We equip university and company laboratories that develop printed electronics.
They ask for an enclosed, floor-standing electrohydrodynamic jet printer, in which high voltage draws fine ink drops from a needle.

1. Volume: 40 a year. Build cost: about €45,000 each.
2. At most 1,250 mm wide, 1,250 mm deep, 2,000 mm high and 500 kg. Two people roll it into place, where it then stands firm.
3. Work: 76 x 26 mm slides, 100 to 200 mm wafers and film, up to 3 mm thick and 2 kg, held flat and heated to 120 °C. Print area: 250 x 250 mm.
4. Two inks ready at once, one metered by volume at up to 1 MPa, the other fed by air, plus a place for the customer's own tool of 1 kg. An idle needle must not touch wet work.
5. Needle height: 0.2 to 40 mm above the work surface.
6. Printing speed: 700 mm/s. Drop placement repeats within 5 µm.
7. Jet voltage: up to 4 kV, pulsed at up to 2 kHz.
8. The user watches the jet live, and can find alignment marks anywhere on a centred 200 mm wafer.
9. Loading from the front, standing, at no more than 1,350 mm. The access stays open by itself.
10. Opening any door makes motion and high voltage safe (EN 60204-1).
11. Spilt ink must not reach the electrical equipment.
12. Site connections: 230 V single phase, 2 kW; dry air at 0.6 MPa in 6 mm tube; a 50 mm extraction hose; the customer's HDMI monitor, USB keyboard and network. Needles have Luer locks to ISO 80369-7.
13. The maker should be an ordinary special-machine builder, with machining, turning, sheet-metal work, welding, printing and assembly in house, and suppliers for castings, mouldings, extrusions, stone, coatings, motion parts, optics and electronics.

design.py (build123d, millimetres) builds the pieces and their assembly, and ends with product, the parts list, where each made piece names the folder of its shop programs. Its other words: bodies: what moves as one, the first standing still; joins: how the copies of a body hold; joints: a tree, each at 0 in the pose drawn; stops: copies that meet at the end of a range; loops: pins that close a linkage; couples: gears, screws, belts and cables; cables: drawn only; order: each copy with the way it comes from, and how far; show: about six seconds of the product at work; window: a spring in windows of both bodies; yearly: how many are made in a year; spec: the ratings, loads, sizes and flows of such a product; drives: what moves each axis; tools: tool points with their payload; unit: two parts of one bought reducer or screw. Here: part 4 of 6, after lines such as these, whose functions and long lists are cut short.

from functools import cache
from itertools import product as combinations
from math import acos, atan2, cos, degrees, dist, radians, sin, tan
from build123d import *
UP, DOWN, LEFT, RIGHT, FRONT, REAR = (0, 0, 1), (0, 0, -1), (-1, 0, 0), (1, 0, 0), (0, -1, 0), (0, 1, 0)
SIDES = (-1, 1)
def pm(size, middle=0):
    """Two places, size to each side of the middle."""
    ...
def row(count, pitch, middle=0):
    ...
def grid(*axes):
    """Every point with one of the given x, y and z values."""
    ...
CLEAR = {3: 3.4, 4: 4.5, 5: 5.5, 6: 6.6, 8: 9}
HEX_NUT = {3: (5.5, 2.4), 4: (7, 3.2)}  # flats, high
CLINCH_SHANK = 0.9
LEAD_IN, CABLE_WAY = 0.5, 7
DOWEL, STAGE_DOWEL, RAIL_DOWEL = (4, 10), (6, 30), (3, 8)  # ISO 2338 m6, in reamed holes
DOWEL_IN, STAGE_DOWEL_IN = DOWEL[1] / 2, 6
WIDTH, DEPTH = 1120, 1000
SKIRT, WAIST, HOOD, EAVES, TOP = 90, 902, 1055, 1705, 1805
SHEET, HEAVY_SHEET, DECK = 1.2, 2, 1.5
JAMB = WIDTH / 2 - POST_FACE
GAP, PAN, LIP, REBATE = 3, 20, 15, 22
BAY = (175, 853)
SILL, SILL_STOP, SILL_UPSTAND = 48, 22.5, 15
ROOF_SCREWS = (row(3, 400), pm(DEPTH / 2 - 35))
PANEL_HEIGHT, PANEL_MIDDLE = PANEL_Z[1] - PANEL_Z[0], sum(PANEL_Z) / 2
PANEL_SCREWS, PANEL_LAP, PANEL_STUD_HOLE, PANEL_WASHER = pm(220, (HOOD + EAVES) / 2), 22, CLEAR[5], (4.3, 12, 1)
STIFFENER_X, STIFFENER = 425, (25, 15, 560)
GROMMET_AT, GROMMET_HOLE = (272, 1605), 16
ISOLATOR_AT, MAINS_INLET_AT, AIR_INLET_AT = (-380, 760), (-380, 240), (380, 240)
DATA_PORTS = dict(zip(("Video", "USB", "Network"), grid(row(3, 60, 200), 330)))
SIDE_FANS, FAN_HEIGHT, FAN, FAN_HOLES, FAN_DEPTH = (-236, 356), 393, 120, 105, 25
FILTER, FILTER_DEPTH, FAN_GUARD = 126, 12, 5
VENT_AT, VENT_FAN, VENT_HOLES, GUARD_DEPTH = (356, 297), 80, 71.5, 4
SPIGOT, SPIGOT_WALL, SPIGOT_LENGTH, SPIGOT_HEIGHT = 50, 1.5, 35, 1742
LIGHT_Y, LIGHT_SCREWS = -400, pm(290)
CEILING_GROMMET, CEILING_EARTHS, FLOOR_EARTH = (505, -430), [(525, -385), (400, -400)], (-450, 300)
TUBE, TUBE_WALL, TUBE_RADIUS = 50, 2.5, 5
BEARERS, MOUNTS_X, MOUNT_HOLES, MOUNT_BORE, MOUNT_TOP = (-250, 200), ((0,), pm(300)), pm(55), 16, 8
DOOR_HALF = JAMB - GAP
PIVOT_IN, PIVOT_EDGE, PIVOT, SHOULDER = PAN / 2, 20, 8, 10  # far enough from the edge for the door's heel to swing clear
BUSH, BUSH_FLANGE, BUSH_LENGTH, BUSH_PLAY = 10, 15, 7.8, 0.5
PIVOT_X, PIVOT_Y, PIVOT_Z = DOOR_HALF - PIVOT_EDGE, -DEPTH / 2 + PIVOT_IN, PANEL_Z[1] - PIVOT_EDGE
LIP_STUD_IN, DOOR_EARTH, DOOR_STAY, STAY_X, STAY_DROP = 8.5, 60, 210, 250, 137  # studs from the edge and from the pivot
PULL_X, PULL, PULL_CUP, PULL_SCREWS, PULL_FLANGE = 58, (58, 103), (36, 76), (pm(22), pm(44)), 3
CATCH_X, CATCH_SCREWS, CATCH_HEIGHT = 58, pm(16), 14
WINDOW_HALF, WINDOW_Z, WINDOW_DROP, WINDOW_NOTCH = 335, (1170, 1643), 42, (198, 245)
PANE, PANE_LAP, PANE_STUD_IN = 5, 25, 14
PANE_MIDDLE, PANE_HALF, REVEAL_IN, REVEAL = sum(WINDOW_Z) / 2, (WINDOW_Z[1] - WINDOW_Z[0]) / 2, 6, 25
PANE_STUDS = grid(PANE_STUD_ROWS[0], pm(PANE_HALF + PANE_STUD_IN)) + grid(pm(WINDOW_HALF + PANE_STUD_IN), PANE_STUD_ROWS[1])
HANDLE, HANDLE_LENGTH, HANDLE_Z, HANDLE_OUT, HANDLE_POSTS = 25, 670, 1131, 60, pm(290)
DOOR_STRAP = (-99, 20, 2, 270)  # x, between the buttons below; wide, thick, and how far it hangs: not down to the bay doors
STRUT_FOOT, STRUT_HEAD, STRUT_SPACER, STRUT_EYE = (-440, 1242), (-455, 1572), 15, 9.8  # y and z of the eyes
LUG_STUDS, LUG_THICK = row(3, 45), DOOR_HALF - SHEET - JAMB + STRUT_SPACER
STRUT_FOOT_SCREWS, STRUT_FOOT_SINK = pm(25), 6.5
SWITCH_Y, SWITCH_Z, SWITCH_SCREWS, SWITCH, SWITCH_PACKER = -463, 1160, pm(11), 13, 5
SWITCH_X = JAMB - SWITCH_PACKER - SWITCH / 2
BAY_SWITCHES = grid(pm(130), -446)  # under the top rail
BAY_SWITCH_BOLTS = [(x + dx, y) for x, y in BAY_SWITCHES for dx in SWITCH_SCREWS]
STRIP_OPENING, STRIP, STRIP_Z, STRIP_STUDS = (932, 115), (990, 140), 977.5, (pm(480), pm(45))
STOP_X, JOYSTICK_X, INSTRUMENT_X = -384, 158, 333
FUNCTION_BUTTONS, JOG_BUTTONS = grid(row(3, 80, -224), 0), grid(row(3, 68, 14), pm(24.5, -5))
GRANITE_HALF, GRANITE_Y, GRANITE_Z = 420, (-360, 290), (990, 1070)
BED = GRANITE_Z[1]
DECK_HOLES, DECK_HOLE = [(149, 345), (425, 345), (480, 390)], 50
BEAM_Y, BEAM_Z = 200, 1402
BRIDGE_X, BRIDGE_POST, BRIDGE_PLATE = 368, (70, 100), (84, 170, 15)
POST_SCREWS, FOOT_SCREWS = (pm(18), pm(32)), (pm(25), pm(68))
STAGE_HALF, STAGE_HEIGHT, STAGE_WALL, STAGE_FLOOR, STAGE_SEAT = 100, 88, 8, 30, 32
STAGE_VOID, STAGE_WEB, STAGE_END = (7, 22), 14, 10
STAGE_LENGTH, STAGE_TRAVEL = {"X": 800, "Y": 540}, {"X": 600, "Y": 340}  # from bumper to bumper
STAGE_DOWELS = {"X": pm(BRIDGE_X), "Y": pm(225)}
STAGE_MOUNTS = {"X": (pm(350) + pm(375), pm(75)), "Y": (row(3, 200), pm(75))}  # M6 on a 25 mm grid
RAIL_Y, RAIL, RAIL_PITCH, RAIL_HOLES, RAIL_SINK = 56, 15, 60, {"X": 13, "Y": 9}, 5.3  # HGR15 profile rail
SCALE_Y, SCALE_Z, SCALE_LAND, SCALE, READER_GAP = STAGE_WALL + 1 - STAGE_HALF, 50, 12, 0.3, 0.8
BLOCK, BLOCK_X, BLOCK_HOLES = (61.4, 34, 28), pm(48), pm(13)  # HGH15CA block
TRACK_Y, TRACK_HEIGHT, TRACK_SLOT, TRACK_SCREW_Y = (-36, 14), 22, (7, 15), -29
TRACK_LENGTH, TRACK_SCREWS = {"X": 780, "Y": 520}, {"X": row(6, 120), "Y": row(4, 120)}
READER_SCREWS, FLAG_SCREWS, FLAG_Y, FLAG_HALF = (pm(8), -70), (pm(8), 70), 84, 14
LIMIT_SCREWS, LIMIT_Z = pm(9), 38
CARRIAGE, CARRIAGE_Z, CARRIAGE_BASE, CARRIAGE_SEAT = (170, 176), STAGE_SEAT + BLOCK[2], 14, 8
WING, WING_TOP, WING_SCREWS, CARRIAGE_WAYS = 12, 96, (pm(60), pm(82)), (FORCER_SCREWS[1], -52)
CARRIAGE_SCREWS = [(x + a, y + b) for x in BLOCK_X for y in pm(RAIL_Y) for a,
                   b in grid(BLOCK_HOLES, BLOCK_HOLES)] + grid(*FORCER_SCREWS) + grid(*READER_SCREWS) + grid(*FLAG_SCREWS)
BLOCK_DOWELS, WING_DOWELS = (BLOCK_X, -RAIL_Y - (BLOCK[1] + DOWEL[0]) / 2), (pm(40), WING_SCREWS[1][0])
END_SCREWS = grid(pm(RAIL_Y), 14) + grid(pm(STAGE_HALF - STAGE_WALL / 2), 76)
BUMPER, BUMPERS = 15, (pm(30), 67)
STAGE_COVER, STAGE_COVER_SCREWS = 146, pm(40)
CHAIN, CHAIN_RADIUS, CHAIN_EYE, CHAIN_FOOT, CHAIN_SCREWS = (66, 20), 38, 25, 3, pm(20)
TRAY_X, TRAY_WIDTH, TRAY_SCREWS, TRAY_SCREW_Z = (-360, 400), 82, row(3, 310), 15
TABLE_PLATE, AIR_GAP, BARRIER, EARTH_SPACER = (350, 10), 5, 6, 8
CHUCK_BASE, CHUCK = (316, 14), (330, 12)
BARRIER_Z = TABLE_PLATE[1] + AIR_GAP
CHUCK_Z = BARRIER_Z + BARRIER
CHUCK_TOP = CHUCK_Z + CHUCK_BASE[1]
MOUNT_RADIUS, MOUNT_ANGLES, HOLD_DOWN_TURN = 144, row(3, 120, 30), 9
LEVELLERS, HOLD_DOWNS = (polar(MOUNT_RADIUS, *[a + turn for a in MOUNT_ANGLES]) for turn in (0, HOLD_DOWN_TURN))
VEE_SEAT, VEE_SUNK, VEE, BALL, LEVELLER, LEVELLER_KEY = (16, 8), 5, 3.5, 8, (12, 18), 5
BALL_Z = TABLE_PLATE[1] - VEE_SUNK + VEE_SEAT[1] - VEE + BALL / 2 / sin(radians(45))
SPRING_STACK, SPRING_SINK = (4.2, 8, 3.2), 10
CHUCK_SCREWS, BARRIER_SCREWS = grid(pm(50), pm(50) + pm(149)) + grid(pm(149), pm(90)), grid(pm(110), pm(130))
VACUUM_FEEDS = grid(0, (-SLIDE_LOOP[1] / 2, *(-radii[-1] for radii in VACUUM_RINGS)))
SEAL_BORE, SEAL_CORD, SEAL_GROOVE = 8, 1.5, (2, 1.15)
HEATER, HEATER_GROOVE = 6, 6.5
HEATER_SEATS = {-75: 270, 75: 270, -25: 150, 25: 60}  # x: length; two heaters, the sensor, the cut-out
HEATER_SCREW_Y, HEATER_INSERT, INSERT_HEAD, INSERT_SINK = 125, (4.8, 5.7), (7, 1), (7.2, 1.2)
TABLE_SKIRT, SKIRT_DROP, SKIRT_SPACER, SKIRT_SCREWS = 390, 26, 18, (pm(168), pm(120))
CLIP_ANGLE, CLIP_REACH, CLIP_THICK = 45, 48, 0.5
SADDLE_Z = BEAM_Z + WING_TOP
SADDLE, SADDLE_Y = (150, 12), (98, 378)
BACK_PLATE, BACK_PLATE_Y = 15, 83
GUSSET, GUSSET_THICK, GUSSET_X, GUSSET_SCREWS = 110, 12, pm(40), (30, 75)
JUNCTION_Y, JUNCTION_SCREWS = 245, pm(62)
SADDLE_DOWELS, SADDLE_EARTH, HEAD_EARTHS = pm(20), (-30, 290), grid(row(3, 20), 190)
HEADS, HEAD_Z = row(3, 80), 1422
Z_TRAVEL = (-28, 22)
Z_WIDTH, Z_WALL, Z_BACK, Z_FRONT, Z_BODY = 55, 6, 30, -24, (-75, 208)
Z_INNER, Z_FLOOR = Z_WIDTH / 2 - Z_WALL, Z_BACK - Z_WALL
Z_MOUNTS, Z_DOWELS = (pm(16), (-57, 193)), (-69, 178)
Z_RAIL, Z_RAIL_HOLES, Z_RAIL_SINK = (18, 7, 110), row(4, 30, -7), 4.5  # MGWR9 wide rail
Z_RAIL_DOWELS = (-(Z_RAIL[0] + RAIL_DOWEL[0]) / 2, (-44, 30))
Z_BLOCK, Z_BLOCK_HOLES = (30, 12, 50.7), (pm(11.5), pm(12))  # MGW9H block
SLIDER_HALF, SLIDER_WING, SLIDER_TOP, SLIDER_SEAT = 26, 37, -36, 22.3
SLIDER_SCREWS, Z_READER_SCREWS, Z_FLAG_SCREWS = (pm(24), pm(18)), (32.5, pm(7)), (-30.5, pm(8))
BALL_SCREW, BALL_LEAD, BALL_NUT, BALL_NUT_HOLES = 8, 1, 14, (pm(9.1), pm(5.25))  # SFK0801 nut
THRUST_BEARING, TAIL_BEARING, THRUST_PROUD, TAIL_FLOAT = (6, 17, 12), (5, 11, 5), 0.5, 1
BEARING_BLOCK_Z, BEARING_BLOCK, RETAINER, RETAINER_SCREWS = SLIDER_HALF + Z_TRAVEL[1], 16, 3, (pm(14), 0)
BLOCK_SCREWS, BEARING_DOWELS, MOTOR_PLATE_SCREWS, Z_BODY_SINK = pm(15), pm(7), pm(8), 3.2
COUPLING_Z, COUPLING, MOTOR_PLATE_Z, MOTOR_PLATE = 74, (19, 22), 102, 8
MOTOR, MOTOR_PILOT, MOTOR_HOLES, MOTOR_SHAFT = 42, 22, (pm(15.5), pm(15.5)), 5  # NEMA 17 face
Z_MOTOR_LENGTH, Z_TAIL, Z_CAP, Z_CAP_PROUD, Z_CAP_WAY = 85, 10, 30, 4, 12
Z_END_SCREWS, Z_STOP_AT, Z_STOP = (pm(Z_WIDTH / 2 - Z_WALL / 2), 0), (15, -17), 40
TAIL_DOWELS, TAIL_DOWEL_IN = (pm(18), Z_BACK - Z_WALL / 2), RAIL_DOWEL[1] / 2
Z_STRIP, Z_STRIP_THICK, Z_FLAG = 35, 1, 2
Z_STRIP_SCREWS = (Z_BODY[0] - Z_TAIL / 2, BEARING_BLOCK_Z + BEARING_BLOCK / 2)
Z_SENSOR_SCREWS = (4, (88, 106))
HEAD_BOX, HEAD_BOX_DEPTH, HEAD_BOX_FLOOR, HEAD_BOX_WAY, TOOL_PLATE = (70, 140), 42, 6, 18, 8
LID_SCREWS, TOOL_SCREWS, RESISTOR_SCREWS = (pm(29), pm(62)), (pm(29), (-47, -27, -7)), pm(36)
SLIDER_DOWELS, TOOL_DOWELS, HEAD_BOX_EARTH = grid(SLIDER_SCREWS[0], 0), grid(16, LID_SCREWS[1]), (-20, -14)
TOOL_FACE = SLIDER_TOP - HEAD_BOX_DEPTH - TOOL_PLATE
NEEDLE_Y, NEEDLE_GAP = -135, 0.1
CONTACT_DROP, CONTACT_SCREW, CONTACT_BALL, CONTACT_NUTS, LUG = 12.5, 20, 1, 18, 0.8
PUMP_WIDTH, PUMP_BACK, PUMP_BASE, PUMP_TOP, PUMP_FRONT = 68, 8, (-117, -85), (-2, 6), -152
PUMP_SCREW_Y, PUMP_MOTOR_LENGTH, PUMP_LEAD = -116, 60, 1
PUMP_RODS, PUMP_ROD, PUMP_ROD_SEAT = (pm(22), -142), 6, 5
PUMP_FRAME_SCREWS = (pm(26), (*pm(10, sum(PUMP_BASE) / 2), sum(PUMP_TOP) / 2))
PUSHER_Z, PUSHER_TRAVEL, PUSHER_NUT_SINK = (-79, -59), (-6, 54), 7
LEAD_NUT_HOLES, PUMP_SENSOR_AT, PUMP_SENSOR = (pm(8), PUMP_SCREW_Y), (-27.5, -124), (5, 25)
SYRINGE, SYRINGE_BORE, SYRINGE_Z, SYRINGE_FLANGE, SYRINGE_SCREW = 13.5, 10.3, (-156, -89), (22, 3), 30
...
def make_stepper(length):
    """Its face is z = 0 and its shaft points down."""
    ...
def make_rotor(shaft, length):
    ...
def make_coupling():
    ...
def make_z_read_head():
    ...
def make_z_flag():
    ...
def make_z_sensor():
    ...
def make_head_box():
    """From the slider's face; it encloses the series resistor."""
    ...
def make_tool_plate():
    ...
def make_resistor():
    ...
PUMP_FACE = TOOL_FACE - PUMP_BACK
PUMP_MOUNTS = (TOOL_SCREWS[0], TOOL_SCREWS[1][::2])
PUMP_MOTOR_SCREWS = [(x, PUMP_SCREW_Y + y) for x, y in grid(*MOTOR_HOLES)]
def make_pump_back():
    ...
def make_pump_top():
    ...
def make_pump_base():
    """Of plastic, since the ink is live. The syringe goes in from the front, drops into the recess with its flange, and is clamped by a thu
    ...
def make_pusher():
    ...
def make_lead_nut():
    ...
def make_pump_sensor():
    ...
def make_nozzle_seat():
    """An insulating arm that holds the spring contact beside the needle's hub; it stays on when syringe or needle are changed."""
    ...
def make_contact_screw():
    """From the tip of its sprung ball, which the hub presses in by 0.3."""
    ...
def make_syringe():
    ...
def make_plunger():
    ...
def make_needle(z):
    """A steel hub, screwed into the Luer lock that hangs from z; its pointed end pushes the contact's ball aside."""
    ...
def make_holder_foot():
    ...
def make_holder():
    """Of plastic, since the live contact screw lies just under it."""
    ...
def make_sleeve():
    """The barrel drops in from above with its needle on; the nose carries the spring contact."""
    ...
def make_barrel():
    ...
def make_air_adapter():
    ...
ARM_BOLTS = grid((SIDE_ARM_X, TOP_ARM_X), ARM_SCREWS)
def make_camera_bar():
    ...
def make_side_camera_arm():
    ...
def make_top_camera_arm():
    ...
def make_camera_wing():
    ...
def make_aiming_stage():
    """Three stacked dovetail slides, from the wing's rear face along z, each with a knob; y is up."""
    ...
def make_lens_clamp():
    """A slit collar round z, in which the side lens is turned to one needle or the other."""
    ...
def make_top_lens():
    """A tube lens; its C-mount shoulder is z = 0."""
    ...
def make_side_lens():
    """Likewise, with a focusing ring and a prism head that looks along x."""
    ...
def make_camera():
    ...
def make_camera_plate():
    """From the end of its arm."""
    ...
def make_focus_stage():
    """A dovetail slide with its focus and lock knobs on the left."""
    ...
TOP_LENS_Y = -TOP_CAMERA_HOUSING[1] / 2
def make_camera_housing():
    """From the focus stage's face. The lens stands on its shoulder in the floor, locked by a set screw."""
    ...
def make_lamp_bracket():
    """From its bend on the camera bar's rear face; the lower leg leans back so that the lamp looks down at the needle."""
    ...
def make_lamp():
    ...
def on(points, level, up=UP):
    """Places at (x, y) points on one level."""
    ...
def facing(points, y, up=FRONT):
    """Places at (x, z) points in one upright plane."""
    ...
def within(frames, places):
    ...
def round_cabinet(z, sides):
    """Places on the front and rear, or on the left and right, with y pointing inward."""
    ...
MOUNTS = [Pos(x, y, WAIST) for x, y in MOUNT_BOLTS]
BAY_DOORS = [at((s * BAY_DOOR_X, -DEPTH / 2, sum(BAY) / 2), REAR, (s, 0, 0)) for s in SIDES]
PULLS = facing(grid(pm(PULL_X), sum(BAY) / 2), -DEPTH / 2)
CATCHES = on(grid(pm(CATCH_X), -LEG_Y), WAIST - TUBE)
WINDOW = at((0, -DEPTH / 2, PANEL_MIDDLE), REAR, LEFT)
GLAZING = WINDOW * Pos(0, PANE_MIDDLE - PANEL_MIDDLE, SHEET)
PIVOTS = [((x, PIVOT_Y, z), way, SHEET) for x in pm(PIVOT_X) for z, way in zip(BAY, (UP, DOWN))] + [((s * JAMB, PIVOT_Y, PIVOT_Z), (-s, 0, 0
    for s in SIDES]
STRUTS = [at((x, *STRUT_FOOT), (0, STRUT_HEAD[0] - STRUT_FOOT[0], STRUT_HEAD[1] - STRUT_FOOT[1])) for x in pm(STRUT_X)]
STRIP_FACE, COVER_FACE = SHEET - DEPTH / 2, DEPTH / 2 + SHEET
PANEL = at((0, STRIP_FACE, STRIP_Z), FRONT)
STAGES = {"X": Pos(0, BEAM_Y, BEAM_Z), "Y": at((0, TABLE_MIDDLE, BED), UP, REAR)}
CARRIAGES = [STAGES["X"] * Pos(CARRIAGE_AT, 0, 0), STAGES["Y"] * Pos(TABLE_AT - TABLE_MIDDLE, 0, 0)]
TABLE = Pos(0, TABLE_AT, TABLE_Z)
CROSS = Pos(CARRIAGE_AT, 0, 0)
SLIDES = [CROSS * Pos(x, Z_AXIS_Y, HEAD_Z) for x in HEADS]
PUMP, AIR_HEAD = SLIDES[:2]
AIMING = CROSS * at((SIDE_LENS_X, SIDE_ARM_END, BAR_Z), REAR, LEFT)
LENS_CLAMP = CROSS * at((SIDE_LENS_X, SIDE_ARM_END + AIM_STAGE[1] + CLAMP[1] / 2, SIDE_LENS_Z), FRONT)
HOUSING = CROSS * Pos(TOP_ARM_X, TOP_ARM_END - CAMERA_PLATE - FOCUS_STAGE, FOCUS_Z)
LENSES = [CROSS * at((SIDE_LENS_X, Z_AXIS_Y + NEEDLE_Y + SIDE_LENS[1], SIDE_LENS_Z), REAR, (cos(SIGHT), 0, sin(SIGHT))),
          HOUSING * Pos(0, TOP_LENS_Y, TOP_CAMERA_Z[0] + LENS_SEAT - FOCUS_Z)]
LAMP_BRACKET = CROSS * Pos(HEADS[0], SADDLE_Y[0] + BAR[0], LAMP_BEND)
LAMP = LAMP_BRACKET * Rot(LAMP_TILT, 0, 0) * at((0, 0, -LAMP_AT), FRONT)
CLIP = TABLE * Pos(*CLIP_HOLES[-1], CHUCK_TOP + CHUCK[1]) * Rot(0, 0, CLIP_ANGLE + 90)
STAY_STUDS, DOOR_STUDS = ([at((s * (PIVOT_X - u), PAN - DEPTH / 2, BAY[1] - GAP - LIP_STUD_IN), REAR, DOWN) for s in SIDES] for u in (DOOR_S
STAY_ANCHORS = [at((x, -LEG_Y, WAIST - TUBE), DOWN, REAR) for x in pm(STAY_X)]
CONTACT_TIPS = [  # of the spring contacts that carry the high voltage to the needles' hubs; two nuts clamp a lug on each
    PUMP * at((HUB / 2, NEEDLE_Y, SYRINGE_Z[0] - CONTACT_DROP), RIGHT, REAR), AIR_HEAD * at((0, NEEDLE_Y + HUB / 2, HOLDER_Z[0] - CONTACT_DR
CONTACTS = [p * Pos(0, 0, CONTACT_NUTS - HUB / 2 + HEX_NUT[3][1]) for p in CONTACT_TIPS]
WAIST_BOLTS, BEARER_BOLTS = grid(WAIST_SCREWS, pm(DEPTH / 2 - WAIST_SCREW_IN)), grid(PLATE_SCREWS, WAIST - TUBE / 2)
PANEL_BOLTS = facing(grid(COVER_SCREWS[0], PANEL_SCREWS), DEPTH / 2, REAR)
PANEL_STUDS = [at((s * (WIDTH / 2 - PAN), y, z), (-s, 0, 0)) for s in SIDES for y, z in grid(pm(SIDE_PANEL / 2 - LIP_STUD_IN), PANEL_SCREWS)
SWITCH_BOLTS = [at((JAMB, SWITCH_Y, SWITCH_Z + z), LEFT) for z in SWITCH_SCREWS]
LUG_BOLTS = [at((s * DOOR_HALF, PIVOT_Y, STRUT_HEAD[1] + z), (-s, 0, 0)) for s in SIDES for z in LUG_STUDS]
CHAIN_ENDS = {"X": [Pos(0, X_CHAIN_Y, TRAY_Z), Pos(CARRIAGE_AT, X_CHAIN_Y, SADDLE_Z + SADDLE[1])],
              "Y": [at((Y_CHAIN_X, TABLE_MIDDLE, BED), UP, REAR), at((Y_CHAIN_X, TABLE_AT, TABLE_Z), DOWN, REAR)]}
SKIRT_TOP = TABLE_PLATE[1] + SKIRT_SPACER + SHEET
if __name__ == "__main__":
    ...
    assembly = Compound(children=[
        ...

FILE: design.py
        *[p * nut(20, 24, 4) for p in facing([MAINS_INLET_AT], DEPTH / 2)],  # Mains inlet nut
        *[p * make_inlet(14, 6, 34) for p in facing([AIR_INLET_AT], COVER_FACE, REAR)],  # Air inlet
        *[p * nut(14, 17, 4) for p in facing([AIR_INLET_AT], DEPTH / 2)],  # Air inlet nut
        *[p * make_inlet(22, 14, 12) for p in facing([DATA_PORTS["Video"]], COVER_FACE, REAR)],  # Video port
        *[p * make_inlet(22, 14, 12) for p in facing([DATA_PORTS["USB"]], COVER_FACE, REAR)],  # USB port
        *[p * make_inlet(22, 14, 12) for p in facing([DATA_PORTS["Network"]], COVER_FACE, REAR)],  # Network port
        *[p * nut(22, 27, 4) for p in facing(DATA_PORTS.values(), DEPTH / 2)],  # Port nut
        *[at((SHEET - WIDTH / 2, y, FAN_HEIGHT), RIGHT) * make_fan(FAN, FAN_HOLES, CLEAR[4]) for y in SIDE_FANS],  # Bay fan
        *[at((-WIDTH / 2, y, FAN_HEIGHT), LEFT) * make_grille(FILTER, FILTER_DEPTH, FAN_HOLES, 4) for y in SIDE_FANS],  # Fan filter
        *[at((SHEET + FAN_DEPTH - WIDTH / 2, y, FAN_HEIGHT), RIGHT) * make_grille(FAN, FAN_GUARD, FAN_HOLES, CLEAR[4]) for y in SIDE_FANS],  # Bay guard
        *[at((SHEET + FAN_DEPTH + FAN_GUARD - WIDTH / 2, y, z), RIGHT) * cap_screw(4, 40) for y, z in SIDE_FAN_SCREWS],  # Fan screw
        # Doors
        *[p * make_bay_door() for p in BAY_DOORS],  # Bay door
        *[p * make_pull() for p in PULLS],  # Pull
        *[p * button_screw(3, 8) for p in within(PULLS, on(grid(*PULL_SCREWS), PULL_FLANGE))],  # Pull screw
        *[p * nut(3) for p in within(PULLS, on(grid(*PULL_SCREWS), -SHEET, DOWN))],  # Pull nut
        *[p * make_catch() for p in CATCHES],  # Door catch
        *[p * cap_screw(4, 12) for p in within(CATCHES, on(grid(CATCH_SCREWS, -12), -3, DOWN))],  # Catch screw
        *[p * Pos(0, 0, -SHEET) * clinch_stud(4, 8) for p in STAY_STUDS],  # Stay stud
        *[p * ring_lug(4) for p in STAY_STUDS + STAY_ANCHORS],  # Stay eye
        *[p * Pos(0, 0, LUG) * nut(4) for p in STAY_STUDS],  # Stay nut
        *[p * Pos(0, 0, LUG) * cap_screw(4, 10) for p in STAY_ANCHORS],  # Stay screw
        *[Pos(x, PIVOT_Y, BAY[0]) * ring(PIVOT + 0.1, 14, BUSH_PLAY) for x in pm(PIVOT_X)],  # Pivot shim
        *[at(step(p, way, BUSH_PLAY), way) * make_pivot_bush() for p, way, t in PIVOTS],  # Pivot bush
        *[at(step(p, way, CLINCH_SHANK - t), way) * shoulder_screw() for p, way, t in PIVOTS],  # Pivot screw
        *[at(step(p, way, -t), back(way)) * clinch_nut(6) for p, way, t in PIVOTS],  # Pivot nut
        WINDOW * make_window_door(),  # Window door-1
        WINDOW * make_door_rail(),  # Door rail-1
        *[p * make_handle_spacer() for p in facing(grid(HANDLE_POSTS, HANDLE_Z), SHEET - DEPTH / 2, REAR)],  # Handle spacer
        GLAZING * make_pane(),  # Pane-1
        *[GLAZING * Rot(0, 0, turn) * Pos(0, PANE_HALF - REVEAL_IN, PANE) * make_long_pane_strip() for turn in (0, 180)],  # Long pane strip
        *[GLAZING * Rot(0, 0, turn) * Pos(0, WINDOW_HALF - REVEAL_IN, PANE) * make_short_pane_strip() for turn in pm(90)],  # Short pane strip
        *[GLAZING * p * stud(4, 12) for p in on(PANE_STUDS, 0)],  # Pane stud
        *[GLAZING * p * nut(4) for p in on(PANE_STUDS, PANE + SHEET)],  # Pane nut
        Pos(0, -DEPTH / 2 - HANDLE_OUT, HANDLE_Z) * make_handle(),  # Handle-1
        Pos(DOOR_STRAP[0], -DEPTH / 2 - HANDLE_OUT, HANDLE_Z) * make_door_strap(),  # Door strap-1
        *[Pos(x, -DEPTH / 2, HANDLE_Z) * make_handle_post() for x in HANDLE_POSTS],  # Handle post
        *[at((s * HANDLE_LENGTH / 2, -DEPTH / 2 - HANDLE_OUT, HANDLE_Z), (s, 0, 0)) * make_handle_cap() for s in SIDES],  # Handle cap
        *[p * cap_screw(6, 80) for p in facing(grid(HANDLE_POSTS, HANDLE_Z), PAN - SHEET - DEPTH / 2, REAR)],  # Handle screw
        *[Pos(x, *STRUT_HEAD) * make_strut_lug() for x in pm(DOOR_HALF - SHEET - LUG_THICK / 2)],  # Strut lug
        *[p * clinch_stud(4, 18) for p in LUG_BOLTS],  # Lug stud
        *[p * Pos(0, 0, SHEET + LUG_THICK) * nut(4) for p in LUG_BOLTS],  # Lug nut
        *[at((s * (JAMB + HEAVY_SHEET), y, z), (s, 0, 0)) * clinch_nut(6) for s in SIDES for y, z in STRUT_BOLTS],  # Strut nut
        *[at((s * JAMB, *STRUT_FOOT), UP, (-s, 0, 0)) * make_strut_foot() for s in SIDES],  # Strut foot
        *[at((s * (JAMB - STRUT_SPACER + STRUT_FOOT_SINK), y, z), (-s, 0, 0)) * cap_screw(6, 16) for s in SIDES for y, z in STRUT_BOLTS],  # Strut foot screw
        *[at((s * (JAMB - STRUT_SPACER), *eye), (-s, 0, 0)) * shoulder_screw() for eye in (STRUT_FOOT, STRUT_HEAD) for s in SIDES],  # Strut screw
        *[p * make_strut_rod() for p in STRUTS],  # Gas spring rod
        *[p * make_strut_tube() for p in STRUTS],  # Gas spring tube
        Pos(0, SILL_STOP - DEPTH / 2, HOOD + SILL) * make_door_seal(),  # Door seal-1
        Pos(SWITCH_X, SWITCH_Y, SWITCH_Z) * make_door_switch(),  # Door switch-1
        *[p * ring(CLEAR[4], 8, SWITCH_PACKER) for p in SWITCH_BOLTS],  # Switch spacer
        *[p * Pos(0, 0, SWITCH_PACKER + SWITCH) * cap_screw(4, 25) for p in SWITCH_BOLTS],  # Switch screw
        Pos(SWITCH_X - 1, SHEET - DEPTH / 2, SWITCH_Z) * make_door_magnet(),  # Door magnet-1
        *[at((x, y, WAIST - TUBE - SWITCH / 2), RIGHT, UP) * make_door_switch() for x, y in BAY_SWITCHES],  # Door switch
        *[p * cap_screw(4, 25) for p in on(BAY_SWITCH_BOLTS, WAIST - TUBE - SWITCH, DOWN)],  # Switch screw
        *[at((x, PAN - DEPTH / 2, BAY[1] - GAP - LIP_STUD_IN), LEFT, UP) * make_door_magnet() for x, _ in BAY_SWITCHES],  # Door magnet
        # Waist and controls
        round_cabinet(WAIST, False)[0] * make_waist_front(),  # Waist front-1
        round_cabinet(WAIST, False)[1] * make_waist_rear(),  # Waist rear-1
        *[p * make_waist_side() for p in round_cabinet(WAIST, True)],  # Waist side
        *[p * washer_screw(6, 12) for p in on(WAIST_BOLTS, WAIST + SHEET)],  # Waist screw
        *[p * clinch_nut(6) for p in on(HOOD_BOLTS, HOOD - DECK - SHEET, DOWN)],  # Hood nut
        Pos(0, STRIP_FACE, STRIP_Z) * make_control_strip(),  # Control strip-1
        *[PANEL * p * stud(4, 6) for p in on(grid(*STRIP_STUDS), 0, DOWN)],  # Strip stud
        *[PANEL * p * nut(4) for p in on(grid(*STRIP_STUDS), -SHEET, DOWN)],  # Strip nut
        PANEL * Pos(STOP_X, 0, 0) * make_stop_button(),  # Stop button-1
        PANEL * Pos(JOYSTICK_X, 0, 0) * make_joystick(),  # Joystick-1
        *[PANEL * p * make_button() for p in on(FUNCTION_BUTTONS + JOG_BUTTONS, 0)],  # Button
        *[PANEL * p * nut(22, 27, 4) for p in on(CONTROLS, -SHEET, DOWN)],  # Button nut
        PANEL * Pos(INSTRUMENT_X, 0, 0) * make_instrument(),  # Instrument-1
        PANEL * at((INSTRUMENT_X, 0, -SHEET), DOWN) * make_instrument_clamp(),  # Instrument clamp-1
        Pos(0, 0, HOOD - DECK) * make_deck(),  # Deck-1
        *[p * make_deck_grommet() for p in on(DECK_HOLES, HOOD - DECK)],  # Deck grommet
        Pos(0, 0, HOOD) * make_deck_seal(),  # Deck seal-1

        # Hood and roof
        Pos(-WIDTH / 2, -DEPTH / 2, HOOD) * make_left_post(),  # Left post-1
        Pos(WIDTH / 2, -DEPTH / 2, HOOD) * make_right_post(),  # Right post-1
        at((-WIDTH / 2, DEPTH / 2, EAVES), DOWN) * make_rear_post(),  # Rear post-1
        at((WIDTH / 2, DEPTH / 2, HOOD), UP, LEFT) * make_rear_post(),  # Rear post-2
        *[p * make_hood_sill() for p in round_cabinet(HOOD, False)],  # Hood sill
        *[p * make_hood_side_sill() for p in round_cabinet(HOOD, True)],  # Hood side sill
        *[p * washer_screw(6, 10) for p in on(HOOD_BOLTS, HOOD + SHEET)],  # Hood screw
        Pos(0, 0, EAVES) * make_ceiling(),  # Ceiling-1
        Pos(0, 0, EAVES + SHEET) * make_roof(),  # Roof-1
        *[Pos(x, 0, EAVES + SHEET) * make_roof_end() for x in pm((WIDTH - SHEET) / 2)],  # Roof end
        at((VENT_AT[0], DEPTH / 2, SPIGOT_HEIGHT), REAR) * make_spigot(),  # Spigot-1
        *[p * clinch_nut(4) for p in on(grid(*ROOF_SCREWS), EAVES + 2 * SHEET)],  # Roof nut
        *[p * washer_screw(4, 6) for p in on(grid(*ROOF_SCREWS), EAVES, DOWN)],  # Roof screw
        Pos(*VENT_AT, EAVES + SHEET) * make_fan(VENT_FAN, VENT_HOLES, 4),  # Exhaust fan-1
        at((*VENT_AT, EAVES), DOWN) * make_grille(VENT_FAN + 4, GUARD_DEPTH, VENT_HOLES, CLEAR[4]),  # Exhaust guard-1
        *[p * button_screw(4, 16) for p in on(VENT_SCREWS, EAVES - GUARD_DEPTH, DOWN)],  # Exhaust screw
        Pos(*CEILING_GROMMET, EAVES) * make_grommet(GROMMET_HOLE, 8),  # Grommet-1
        at((GROMMET_AT[0], COVER_FACE, GROMMET_AT[1]), FRONT) * make_grommet(GROMMET_HOLE, 8),  # Grommet-2
        Pos(0, LIGHT_Y, EAVES) * make_light(),  # Chamber light-1
        *[p * clinch_nut(4) for p in on(grid(LIGHT_SCREWS, LIGHT_Y), EAVES + SHEET)],  # Light nut
        *[p * washer_screw(4, 6) for p in on(grid(LIGHT_SCREWS, LIGHT_Y), EAVES - 2, DOWN)],  # Light screw
        *[at((s * WIDTH / 2, 0, PANEL_MIDDLE), (-s, 0, 0), UP) * make_side_panel() for s in SIDES],  # Side panel
        *[p * Pos(0, 0, -SHEET) * clinch_stud(4, 10) for p in PANEL_STUDS],  # Panel stud
        *[p * Pos(0, 0, HEAVY_SHEET) * ring(*PANEL_WASHER) for p in PANEL_STUDS],  # Panel washer
        *[p * Pos(0, 0, HEAVY_SHEET + PANEL_WASHER[2]) * nut(4) for p in PANEL_STUDS],  # Panel nut
        at((0, COVER_FACE, PANEL_MIDDLE), FRONT) * make_rear_panel(),  # Rear panel-1
        *[at((s * STIFFENER_X, DEPTH / 2, PANEL_MIDDLE), FRONT, (0, 0, -s)) * make_panel_stiffener() for s in SIDES],  # Panel stiffener
        *[p * at((0, 0, -HEAVY_SHEET), DOWN) * clinch_nut(4) for p in PANEL_BOLTS + SWITCH_BOLTS],  # Post nut
        *[p * Pos(0, 0, SHEET) * washer_screw(4, 6) for p in PANEL_BOLTS],  # Panel screw
        # Granite and bridge
        *[p * make_mount() for p in MOUNTS],  # Levelling mount
        *[p * cap_screw(6, 20) for p in within(MOUNTS, on(grid(MOUNT_HOLES, 0), 8))],  # Mount screw
        Pos(0, 0, BED) * make_granite(),  # Granite-1
        *[p * cap_screw(8, 25) for p in on(MOUNT_BOLTS, GRANITE_Z[0] - MOUNT_TOP, DOWN)],  # Granite screw
        *[pin for points, depth in GRANITE_DOWELS for pin in dowels(on(points, BED), STAGE_DOWEL, depth)],  # Stage dowel
        *dowels(on(grid(STAGE_DOWELS["X"], BEAM_Y), BEAM_Z), STAGE_DOWEL, STAGE_DOWEL[1] - STAGE_DOWEL_IN),  # Stage dowel
        *[p * make_bridge_foot() for p in on(grid(pm(BRIDGE_X), BEAM_Y), BED + BRIDGE_PLATE[2], DOWN)],  # Bridge foot
        *[p * make_bridge_post() for p in on(grid(pm(BRIDGE_X), BEAM_Y), BED + BRIDGE_PLATE[2])],  # Bridge post
        *[at((s * BRIDGE_X, BEAM_Y, BEAM_Z - BRIDGE_PLATE[2]), UP, (s, 0, 0)) * make_bridge_cap() for s in SIDES],  # Bridge cap
        *[Pos(x, BEAM_Y, 0) * p * cap_screw(8, 25) for z, up in ((BED + 8.5, DOWN), (BEAM_Z - 8.5, UP)) for x in pm(BRIDGE_X) for p in on(grid(*POST_SCREWS), z, up)],  # Post screw
        *[p * cap_screw(8, 30) for p in on(FOOT_BOLTS, BED + BRIDGE_PLATE[2])],  # Foot screw
        # Stages: the copies of X come first, then those of Y
        STAGES["X"] * make_x_beam(),  # X beam-1
        STAGES["Y"] * make_y_base(),  # Y base-1
        *[f * p * cap_screw(6, 20) for a, f in STAGES.items() for p in on(grid(*STAGE_MOUNTS[a]), STAGE_VOID[0])],  # Stage screw
        *[STAGES["X"] * Pos(0, y, STAGE_SEAT) * make_rail("X") for y in pm(RAIL_Y)],  # X rail
        *[STAGES["Y"] * Pos(0, y, STAGE_SEAT) * make_rail("Y") for y in pm(RAIL_Y)],  # Y rail
        *[f * p * cap_screw(4, 20) for a, f in STAGES.items() for p in on(grid(row(RAIL_HOLES[a], RAIL_PITCH), pm(RAIL_Y)), STAGE_SEAT + RAIL - RAIL_SINK)],  # Rail screw
        STAGES["X"] * Pos(0, 0, STAGE_SEAT) * make_track("X"),  # X magnet track-1
        STAGES["Y"] * Pos(0, 0, STAGE_SEAT) * make_track("Y"),  # Y magnet track-1
        *[f * p * cap_screw(4, 25) for a, f in STAGES.items() for p in on(grid(TRACK_SCREWS[a], TRACK_SCREW_Y), STAGE_SEAT + TRACK_HEIGHT - 4.5)],  # Track screw
        STAGES["X"] * at((0, SCALE_Y, SCALE_Z), REAR) * make_scale(STAGE_TRAVEL["X"] + 40),  # X scale-1
        STAGES["Y"] * at((0, SCALE_Y, SCALE_Z), REAR) * make_scale(STAGE_TRAVEL["Y"] + 40),  # Y scale-1
        *[f * Pos(x, STAGE_HALF - STAGE_WALL, LIMIT_Z) * make_limit_sensor() for a, f in STAGES.items() for x in limit_places(a)],  # Limit sensor
        *[f * at((x + dx, STAGE_HALF, LIMIT_Z), REAR) * cap_screw(3, 12) for a, f in STAGES.items() for x in limit_places(a) for dx in LIMIT_SCREWS],  # Limit screw
        *[f * Pos(x, 0, 0) * make_stage_end() for a, f in STAGES.items() for x in pm((STAGE_LENGTH[a] + STAGE_END) / 2)],  # Stage end
        *[f * at((s * (STAGE_LENGTH[a] / 2 + STAGE_END), y, z), (s, 0, 0)) * cap_screw(4, 20) for a, f in STAGES.items() for s in SIDES for y, z in END_SCREWS],  # End screw
        *[f * at((s * ((STAGE_TRAVEL[a] + CARRIAGE[0]) / 2 + BUMPER), y, z), (-s, 0, 0)) * make_bumper() for a, f in STAGES.items() for s in SIDES for y, z in grid(*BUMPERS)],  # Bumper
        STAGES["X"] * Pos(0, 0, STAGE_HEIGHT) * make_x_cover(),  # X cover-1
        STAGES["Y"] * Pos(0, 0, STAGE_HEIGHT) * make_y_cover(),  # Y cover-1
        *[f * p * washer_screw(4, 8) for a, f in STAGES.items() for p in on(grid(pm((STAGE_LENGTH[a] + STAGE_END) / 2), STAGE_COVER_SCREWS), STAGE_HEIGHT + SHEET)],  # Stage cover screw
        *[p * make_block() for p in within(CARRIAGES, on(grid(BLOCK_X, pm(RAIL_Y)), STAGE_SEAT))],  # Guide block
        CARRIAGES[0] * Pos(0, 0, STAGE_SEAT) * make_forcer(),  # X forcer-1
        CARRIAGES[1] * Pos(0, 0, STAGE_SEAT) * make_forcer(),  # Y forcer-1
        *[p * Pos(0, 0, CARRIAGE_Z) * make_carriage() for p in CARRIAGES],  # Carriage
        *[p * Pos(0, 0, CARRIAGE_Z) * make_read_head() for p in CARRIAGES],  # Read head
        *[p * Pos(0, 0, CARRIAGE_Z) * make_limit_flag() for p in CARRIAGES],  # Limit flag
        *[p * clinch_nut(4) for p in within(CARRIAGES, on(grid(*FLAG_SCREWS), CARRIAGE_Z - HEAVY_SHEET, DOWN))],  # Flag nut
        *[p * cap_screw(4, 12) for p in within(CARRIAGES, on(CARRIAGE_SCREWS, CARRIAGE_Z + CARRIAGE_SEAT))],  # Carriage screw
        *dowels(within(CARRIAGES, on(grid(*BLOCK_DOWELS), CARRIAGE_Z))),  # Block dowel
        *dowels(within(CARRIAGES, on(grid(*WING_DOWELS), WING_TOP))),  # Wing dowel
        Pos(0, BEAM_Y + STAGE_HALF, TRAY_Z) * make_chain_tray(),  # Chain tray-1
        *[CHAIN_ENDS["X"][0] * p * clinch_nut(4) for p in on(grid(0, CHAIN_SCREWS), -HEAVY_SHEET, DOWN)],  # Tray nut
        *[p * washer_screw(4, 10) for p in facing(grid(TRAY_SCREWS, BEAM_Z + TRAY_SCREW_Z), BEAM_Y + STAGE_HALF + HEAVY_SHEET, REAR)],  # Tray screw
        *[p * make_chain_end() for ends in CHAIN_ENDS.values() for p in ends],  # Chain end
        *[p * button_screw(4, 10) for ends in CHAIN_ENDS.values() for p in within(ends, on(grid(0, CHAIN_SCREWS), CHAIN_FOOT))],  # Chain screw
        # Table
        TABLE * make_table_plate(),  # Table plate-1
        *[TABLE * p * cap_screw(5, 16) for p in on(TABLE_SCREWS, TABLE_PLATE[1] - 5.4)],  # Table screw
        *[TABLE * Rot(0, 0, a) * Pos(MOUNT_RADIUS, 0, TABLE_PLATE[1] - VEE_SUNK) * make_vee_seat() for a in MOUNT_ANGLES],  # Vee seat
        *[TABLE * p * make_leveller() for p in on(LEVELLERS, BALL_Z)],  # Leveller
        *[TABLE * p * ring(*SPRING_STACK) for p in on(HOLD_DOWNS, CHUCK_TOP - SPRING_SINK)],  # Hold-down spring
        *[TABLE * p * cap_screw(4, 25) for p in on(HOLD_DOWNS, CHUCK_TOP - SPRING_SINK + SPRING_STACK[2])],  # Hold-down screw
        *[TABLE * p * spacer(4, SKIRT_SPACER, 7, 8, 10) for p in on(grid(*SKIRT_SCREWS), TABLE_PLATE[1])],  # Skirt spacer
        TABLE * at((0, 0, SKIRT_TOP), DOWN) * make_table_skirt(),  # Table skirt-1
        *[TABLE * p * washer_screw(4, 8) for p in on(grid(*SKIRT_SCREWS), SKIRT_TOP)],  # Skirt screw
        TABLE * Pos(0, 0, BARRIER_Z) * make_heat_barrier(),  # Heat barrier-1
        *[TABLE * p * button_screw(4, 12) for p in on(BARRIER_SCREWS, BARRIER_Z, DOWN)],  # Barrier screw
        TABLE * Pos(0, 0, CHUCK_Z) * make_chuck_base(),  # Chuck base-1
        TABLE * Pos(0, 0, CHUCK_TOP) * make_chuck(),  # Chuck-1
        *[TABLE * p * make_chuck_seal() for p in on(VACUUM_FEEDS, CHUCK_TOP - SEAL_GROOVE[1] + SEAL_CORD / 2)],  # Chuck seal
        *[TABLE * p * cap_screw(4, 16) for p in on(CHUCK_SCREWS, CHUCK_Z + 4.5, DOWN)],  # Chuck screw
        *[TABLE * at((x, CHUCK_BASE[0] / 2, CHUCK_Z + HEATER / 2), FRONT) * rod(HEATER, HEATER_SEATS[x]) for x in list(HEATER_SEATS)[:2]],  # Heater
        *[TABLE * at((x, CHUCK_BASE[0] / 2, CHUCK_Z + HEATER / 2), FRONT) * rod(HEATER, HEATER_SEATS[x]) for x in list(HEATER_SEATS)[2:3]],  # Temperature sensor
        *[TABLE * at((x, CHUCK_BASE[0] / 2, CHUCK_Z + HEATER / 2), FRONT) * rod(HEATER, HEATER_SEATS[x]) for x in list(HEATER_SEATS)[3:]],  # Thermal cut-out
        *[TABLE * p * make_heater_insert() for p in on(HEATER_SCREWS, CHUCK_Z - INSERT_SINK[1])],  # Heater insert
        *[TABLE * p * set_screw(3, BARRIER) for p in on(HEATER_SCREWS, BARRIER_Z, DOWN)],  # Heater screw
        *[TABLE * p * make_fitting() for p in on(VACUUM_FEEDS, CHUCK_Z, DOWN)],  # Vacuum fitting
        CLIP * make_earth_clip(),  # Earth clip-1
        CLIP * Pos(0, 0, CLIP_THICK) * flat_thumb_screw(3, 6),  # Clip screw-1
        # X carriage
        CROSS * Pos(0, BEAM_Y, SADDLE_Z) * make_saddle(),  # Saddle-1
        *[CARRIAGES[0] * p * cap_screw(5, 16) for p in on(grid(*WING_SCREWS), WING_TOP + SADDLE[1] - 5.4)],  # Saddle screw
        *[CROSS * Pos(x, SADDLE_Y[0], SADDLE_Z + SADDLE[1]) * make_gusset() for x in GUSSET_X],  # Gusset
        *[CROSS * p * cap_screw(5, 16) for p in on(GUSSET_BOLTS, SADDLE_Z + 5.4, DOWN)],  # Gusset screw
        CROSS * Pos(0, BACK_PLATE_Y, HEAD_Z) * make_back_plate(),  # Back plate-1
        *[CROSS * p * cap_screw(5, 20) for p in facing(BACK_PLATE_SCREWS, BACK_PLATE_Y + 5.4)],  # Back plate screw
        *dowels(within([CROSS], facing(grid(SADDLE_DOWELS, SADDLE_Z + SADDLE[1] / 2), SADDLE_Y[0]))),  # Saddle dowel
        CROSS * Pos(0, JUNCTION_Y, SADDLE_Z + SADDLE[1]) * make_junction_box(),  # Junction box-1
        *[CROSS * p * cap_screw(4, 10) for p in on(grid(JUNCTION_SCREWS, JUNCTION_Y), SADDLE_Z + SADDLE[1] + 2)],  # Junction screw
        # Z slides, from the left
        *[f * make_z_body() for f in SLIDES],  # Z body
        *[p * cap_screw(4, 16) for p in within(SLIDES, facing(grid(*Z_MOUNTS), Z_BACK + BACK_PLATE - 4.6, REAR))],  # Z body screw
        *dowels(within(SLIDES, facing(grid(0, Z_DOWELS), Z_BACK))),  # Z body dowel
        *dowels(within(SLIDES, facing(grid(*Z_RAIL_DOWELS), Z_FLOOR)), RAIL_DOWEL, Z_WALL - LEAD_IN),  # Z rail dowel
        *dowels(within(SLIDES, facing(Z_BEARING_DOWELS, Z_FLOOR))),  # Bearing dowel
        *dowels(within(SLIDES, on(grid(*TAIL_DOWELS), Z_BODY[0], DOWN)), RAIL_DOWEL, TAIL_DOWEL_IN),  # Tail dowel
        *[f * at((0, Z_FLOOR, sum(Z_RAIL_HOLES) / len(Z_RAIL_HOLES)), FRONT, UP) * make_z_rail() for f in SLIDES],  # Z rail
        *[p * cap_screw(3, 8) for p in within(SLIDES, facing(grid(0, Z_RAIL_HOLES), Z_FLOOR - Z_RAIL[1] + Z_RAIL_SINK))],  # Z rail screw
        *[f * at((0, Z_FLOOR, 0), FRONT, UP) * make_z_block() for f in SLIDES],  # Z guide block
        *[f * make_z_slider() for f in SLIDES],  # Z slider
        *[p * cap_screw(3, 25) for p in within(SLIDES, facing(grid(*Z_BLOCK_HOLES), SLIDER_BACK - SLIDER_SEAT))],  # Slider screw
        *[f * make_ball_screw() for f in SLIDES],  # Ball screw
        *[f * Pos(0, 0, -SLIDER_HALF) * make_ball_nut() for f in SLIDES],  # Ball nut
        *[p * cap_screw(3, 10) for p in within(SLIDES, on(grid(*BALL_NUT_HOLES), -SLIDER_HALF - 4, DOWN))],  # Ball nut screw
        *[f * Pos(0, 0, BEARING_BLOCK_Z) * make_bearing_block() for f in SLIDES],  # Bearing block
        *[p * cap_screw(3, 10) for p in within(SLIDES, facing(Z_BODY_SCREWS, Z_BACK - Z_BODY_SINK, REAR))],  # Partition screw
        *[f * Pos(0, 0, THRUST_Z) * ring(12, *THRUST_BEARING[1:]) for f in SLIDES],  # Thrust bearing outer
        *[f * Pos(0, 0, THRUST_Z) * ring(THRUST_BEARING[0], 11.6, THRUST_BEARING[2]) for f in SLIDES],  # Thrust bearing inner
        *[f * Pos(0, 0, RETAINER_Z) * make_retainer() for f in SLIDES],  # Retainer
        *[p * cap_screw(3, 10) for p in within(SLIDES, on(grid(*RETAINER_SCREWS), RETAINER_Z + RETAINER))],  # Retainer screw
        *[f * Pos(0, 0, RETAINER_Z) * nut(6, 10, 6) for f in SLIDES],  # Lock nut
        *[f * Pos(0, 0, COUPLING_Z) * make_coupling() for f in SLIDES],  # Coupling
        *[f * Pos(0, 0, MOTOR_PLATE_Z) * make_motor_plate() for f in SLIDES],  # Motor plate
        *[f * Pos(0, 0, MOTOR_PLATE_Z + MOTOR_PLATE) * make_stepper(Z_MOTOR_LENGTH) for f in SLIDES],  # Z motor
        *[f * Pos(0, 0, MOTOR_PLATE_Z + MOTOR_PLATE) * make_rotor(MOTOR_SHAFT, 24) for f in SLIDES],  # Z rotor
        *[p * cap_screw(3, 12) for p in within(SLIDES, on(grid(*MOTOR_HOLES), MOTOR_PLATE_Z, DOWN)) + within([PUMP], on(PUMP_MOTOR_SCREWS, PUMP_TOP[0], DOWN))],  # Motor screw
        *[f * Pos(0, 0, Z_BODY[0]) * make_z_tail() for f in SLIDES],  # Z tail
        *[f * Pos(0, 0, Z_BODY[0] - TAIL_BEARING[2]) * ring(7.3, *TAIL_BEARING[1:]) for f in SLIDES],  # Tail bearing outer
        *[f * Pos(0, 0, Z_BODY[0] - TAIL_BEARING[2]) * ring(TAIL_BEARING[0], 6.9, TAIL_BEARING[2]) for f in SLIDES],  # Tail bearing inner
        *[p * cap_screw(3, 16) for p in within(SLIDES, on(grid(*Z_END_SCREWS), Z_BODY[0] - Z_TAIL, DOWN))],  # Tail screw
        *[f * at((*Z_STOP_AT, Z_TRAVEL[0] - SLIDER_HALF - Z_STOP), DOWN) * hex_screw(4, Z_STOP) for f in SLIDES],  # Stop screw
        *[f * at((*Z_STOP_AT, Z_BODY[0] - Z_TAIL), DOWN) * nut(4) for f in SLIDES],  # Stop nut
        *[f * Pos(0, 0, Z_BODY[1]) * make_z_cap() for f in SLIDES],  # Z cap
        *[p * cap_screw(3, 40) for p in within(SLIDES, on(grid(*Z_END_SCREWS), Z_BODY[1] + Z_CAP))],  # Z cap screw
        *[f * Pos(0, Z_FRONT, 0) * make_z_strip() for f in SLIDES],  # Z strip
        *[p * washer_screw(3, 6) for p in within(SLIDES, facing(grid(0, Z_STRIP_SCREWS), Z_FRONT - Z_STRIP_THICK))],  # Z strip screw
        *[f * at((Z_WIDTH / 2, -12, sum(Z_TRAVEL) / 2), RIGHT, UP) * make_scale(75) for f in SLIDES],  # Z scale
        *[f * make_z_read_head() for f in SLIDES],  # Z read head
        *[p * cap_screw(3, 12) for p in within(SLIDES, facing(grid(*Z_READER_SCREWS), SLIDER_TOP + 3.5))],  # Z read head screw
        *[f * Pos(-SLIDER_WING, 0, 0) * make_z_flag() for f in SLIDES],  # Z flag
        *[f * at(p, LEFT) * washer_screw(3, 8) for f in SLIDES for p in grid(-SLIDER_WING - Z_FLAG, *Z_FLAG_SCREWS)],  # Z flag screw
        *[f * Pos(-Z_WIDTH / 2, 0, 0) * make_z_sensor() for f in SLIDES],  # Home sensor
        *[f * at(p, LEFT) * cap_screw(3, 8) for f in SLIDES for p in grid(-Z_WIDTH / 2 - 4, *Z_SENSOR_SCREWS)],  # Home sensor screw
        # Heads
        *[f * Pos(0, SLIDER_TOP, 0) * make_head_box() for f in SLIDES],  # Head box
        *[p * cap_screw(4, 16) for p in within(SLIDES, facing(grid(*SLIDER_SCREWS), SLIDER_TOP - HEAD_BOX_FLOOR))],  # Head box screw
        *dowels(within(SLIDES, facing(SLIDER_DOWELS, SLIDER_TOP))),  # Slider dowel
        *dowels(within(SLIDES, facing(TOOL_DOWELS, SLIDER_TOP - HEAD_BOX_DEPTH))),  # Tool dowel
        *[f * Pos(0, SLIDER_TOP - HEAD_BOX_FLOOR, 0) * make_resistor() for f in (PUMP, AIR_HEAD)],  # Series resistor
        *[p * cap_screw(3, 8) for p in within((PUMP, AIR_HEAD), facing(grid(0, RESISTOR_SCREWS), SLIDER_TOP - HEAD_BOX_FLOOR - 2))],  # Resistor screw
        *[f * Pos(0, TOOL_FACE, 0) * make_tool_plate() for f in SLIDES],  # Tool plate
        *[f * at((0, SLIDER_TOP - HEAD_BOX_WAY, s * HEAD_BOX[1] / 2), (0, 0, s)) * make_cable_bush(CABLE_WAY, 6) for f in (PUMP, AIR_HEAD) for s in SIDES],  # Cable bush
        *[f * at((0, Z_BACK, Z_BODY[1] + Z_CAP_WAY), REAR) * make_cable_bush(CABLE_WAY, 6) for f in SLIDES],  # Cable bush
        *[f * at((s * (STAGE_LENGTH[a] / 2 + STAGE_END), FLAG_Y, LIMIT_Z), (s, 0, 0)) * make_cable_bush(CABLE_WAY, 6) for a, f in STAGES.items() for s in SIDES],  # Cable bush
        *[p * cap_screw(4, 12) for p in within(SLIDES, facing(grid(*LID_SCREWS), TOOL_FACE + 4.4))],  # Tool plate screw
        PUMP * make_pump_back(),  # Pump back-1
        PUMP * make_pump_top(),  # Pump top-1
        PUMP * make_pump_base(),  # Pump base-1
        *[PUMP * p * cap_screw(3, 16) for p in facing(grid(*PUMP_FRAME_SCREWS), TOOL_FACE - 3.4, REAR)],  # Pump frame screw
        *[PUMP * p * cap_screw(4, 16) for p in facing(grid(*PUMP_MOUNTS), PUMP_FACE)],  # Pump screw
        *[PUMP * p * rod(PUMP_ROD, PUMP_TOP[0] - PUMP_BASE[1] + 2 * PUMP_ROD_SEAT - 0.2) for p in on(grid(*PUMP_RODS), PUMP_BASE[1] - PUMP_ROD_SEAT)],  # Pump rod
        PUMP * Pos(0, PUMP_SCREW_Y, PUMP_TOP[1]) * make_stepper(PUMP_MOTOR_LENGTH),  # Pump motor-1
        PUMP * Pos(0, PUMP_SCREW_Y, PUMP_TOP[1]) * make_rotor(BALL_SCREW, PUMP_TOP[1] - PUMP_BASE[1] - 3),  # Lead screw-1
        PUMP * make_pusher(),  # Pusher-1
        PUMP * Pos(0, PUMP_SCREW_Y, PUSHER_Z[1] - PUSHER_NUT_SINK) * make_lead_nut(),  # Lead nut-1
        *[PUMP * p * cap_screw(3, 12) for p in on(grid(*LEAD_NUT_HOLES), PUSHER_Z[1] - PUSHER_NUT_SINK + 3.5)],  # Lead nut screw
        PUMP * at((0, NEEDLE_Y - 15, PUSHER_Z[0] + 4), FRONT) * thumb_screw(3, 10),  # Thumb screw-1
        PUMP * Pos(*PUMP_SENSOR_AT, PUMP_TOP[0] - 0.5) * make_pump_sensor(),  # Pump sensor-1
        PUMP * Pos(*PUMP_SENSOR_AT, PUMP_TOP[1]) * nut(5, 8, 2.7),  # Sensor nut-1
        PUMP * Pos(*PUMP_SENSOR_AT, PUSHER_Z[1]) * button_screw(3, 8),  # Sensor target-1
        PUMP * make_nozzle_seat(),  # Nozzle seat-1
        *[PUMP * p * cap_screw(3, 16) for p in on(grid(*SEAT_SCREWS), PUMP_BASE[0] - SEAT_FLANGE, DOWN)],  # Seat screw
        PUMP * Pos(0, NEEDLE_Y, 0) * make_syringe(),  # Syringe-1
        PUMP * Pos(0, NEEDLE_Y, 0) * make_plunger(),  # Plunger-1
        PUMP * Pos(0, NEEDLE_Y, 0) * make_needle(SYRINGE_Z[0]),  # Short needle-1
        PUMP * at((-SYRINGE / 2 - SYRINGE_SCREW, NEEDLE_Y, sum(PUMP_BASE) / 2), LEFT) * thumb_screw(4, SYRINGE_SCREW),  # Syringe screw-1
        AIR_HEAD * make_holder_foot(),  # Holder foot-1
        *[AIR_HEAD * p * cap_screw(4, 12) for p in facing(grid(TOOL_SCREWS[0], HOLDER_SCREWS), TOOL_FACE - HOLDER_FOOT)],  # Holder foot screw
        AIR_HEAD * Pos(0, NEEDLE_Y, 0) * make_holder(),  # Holder-1
        *[AIR_HEAD * p * cap_screw(4, 25) for p in facing(grid(0, HOLDER_SCREWS), TOOL_FACE - HOLDER_SINK, REAR)],  # Holder screw
        AIR_HEAD * Pos(0, NEEDLE_Y, 0) * make_sleeve(),  # Sleeve-1

        *[AIR_HEAD * p * cap_screw(3, 12) for p in on(grid(*SLEEVE_SCREWS), HOLDER_Z[0] - SLEEVE_FLANGE[1], DOWN)],  # Sleeve screw
        AIR_HEAD * Pos(0, NEEDLE_Y, 0) * make_barrel(),  # Ink barrel-1
        AIR_HEAD * Pos(0, NEEDLE_Y, 0) * make_air_adapter(),  # Air adapter-1
        AIR_HEAD * Pos(0, NEEDLE_Y, 0) * make_needle(HOLDER_Z[0]),  # Long needle-1
        AIR_HEAD * at((BARREL / 2 + BARREL_SCREW, NEEDLE_Y, BARREL_SCREW_Z), RIGHT) * thumb_screw(4, BARREL_SCREW),  # Barrel screw-1
        *[p * make_contact_screw() for p in CONTACT_TIPS],  # Contact screw
        *[p * ring_lug(3) for p in CONTACTS],  # Contact lug
        *[p * Pos(0, 0, z) * nut(3) for p in CONTACTS for z in (-HEX_NUT[3][1], LUG)],  # Contact nut
        # Cameras and lamp
        CROSS * Pos(0, SADDLE_Y[0], BAR_Z) * make_camera_bar(),  # Camera bar-1
        *[CROSS * p * cap_screw(5, 20) for p in facing(grid(BAR_SCREWS, BAR_Z), SADDLE_Y[0] + BAR[0] - 5.4, REAR)],  # Bar screw
        CROSS * Pos(SIDE_ARM_X, SADDLE_Y[0], BAR_Z) * make_side_camera_arm(),  # Side camera arm-1
        CROSS * Pos(TOP_ARM_X, SADDLE_Y[0], BAR_Z) * make_top_camera_arm(),  # Top camera arm-1
        *[CROSS * Pos(0, 0, BAR_Z) * p * cap_screw(5, 16) for p in facing(ARM_BOLTS, SADDLE_Y[0] + BAR[0] - 5.4, REAR)],  # Arm screw
        *[CROSS * at((x, y - CAMERA_WING + ARM_SINK, BAR_Z + z), FRONT) * cap_screw(5, 16) for x, y in ((SIDE_ARM_X, SIDE_ARM_END), (TOP_ARM_X, TOP_ARM_END)) for z in ARM_SCREWS],  # Arm screw
        CROSS * Pos(SIDE_ARM_X, SIDE_ARM_END, BAR_Z) * make_camera_wing(),  # Camera wing-1
        AIMING * make_aiming_stage(),  # Aiming stage-1
        *[AIMING * p * cap_screw(4, 12) for p in on(grid(0, AIM_SCREWS), 4.4 - CAMERA_WING, DOWN)],  # Aiming screw
        LENS_CLAMP * make_lens_clamp(),  # Lens clamp-1
        *[AIMING * p * cap_screw(4, 20) for p in on(grid(0, AIM_SCREWS), AIM_STAGE[1] + CLAMP[1])],  # Clamp screw
        LENS_CLAMP * at((-CLAMP[0] / 2, CLAMP_PINCH, 0), LEFT) * cap_screw(4, 30),  # Pinch screw-1
        LENSES[0] * make_side_lens(),  # Side lens-1
        LENSES[1] * make_top_lens(),  # Top lens-1
        *[p * make_camera() for p in LENSES],  # Camera
        CROSS * Pos(TOP_ARM_X, TOP_ARM_END, BAR_Z) * make_camera_plate(),  # Camera plate-1
        HOUSING * Pos(0, FOCUS_STAGE, 0) * make_focus_stage(),  # Focus stage-1
        *[HOUSING * p * cap_screw(4, 16) for p in facing(grid(*FOCUS_SCREWS), FOCUS_STAGE + CAMERA_PLATE, REAR)],  # Focus screw
        HOUSING * make_camera_housing(),  # Camera housing-1
        *[HOUSING * p * cap_screw(4, 50) for p in facing(grid(*HOUSING_SCREWS), 4.5 - TOP_CAMERA_HOUSING[1])],  # Housing screw
        HOUSING * at((0, TOP_LENS_Y - LENS / 2 - 12, HOUSING_SCREWS[1]), FRONT) * set_screw(4, 12),  # Lens screw-1
        LAMP_BRACKET * make_lamp_bracket(),  # Lamp bracket-1
        LAMP * make_lamp(),  # Spot lamp-1
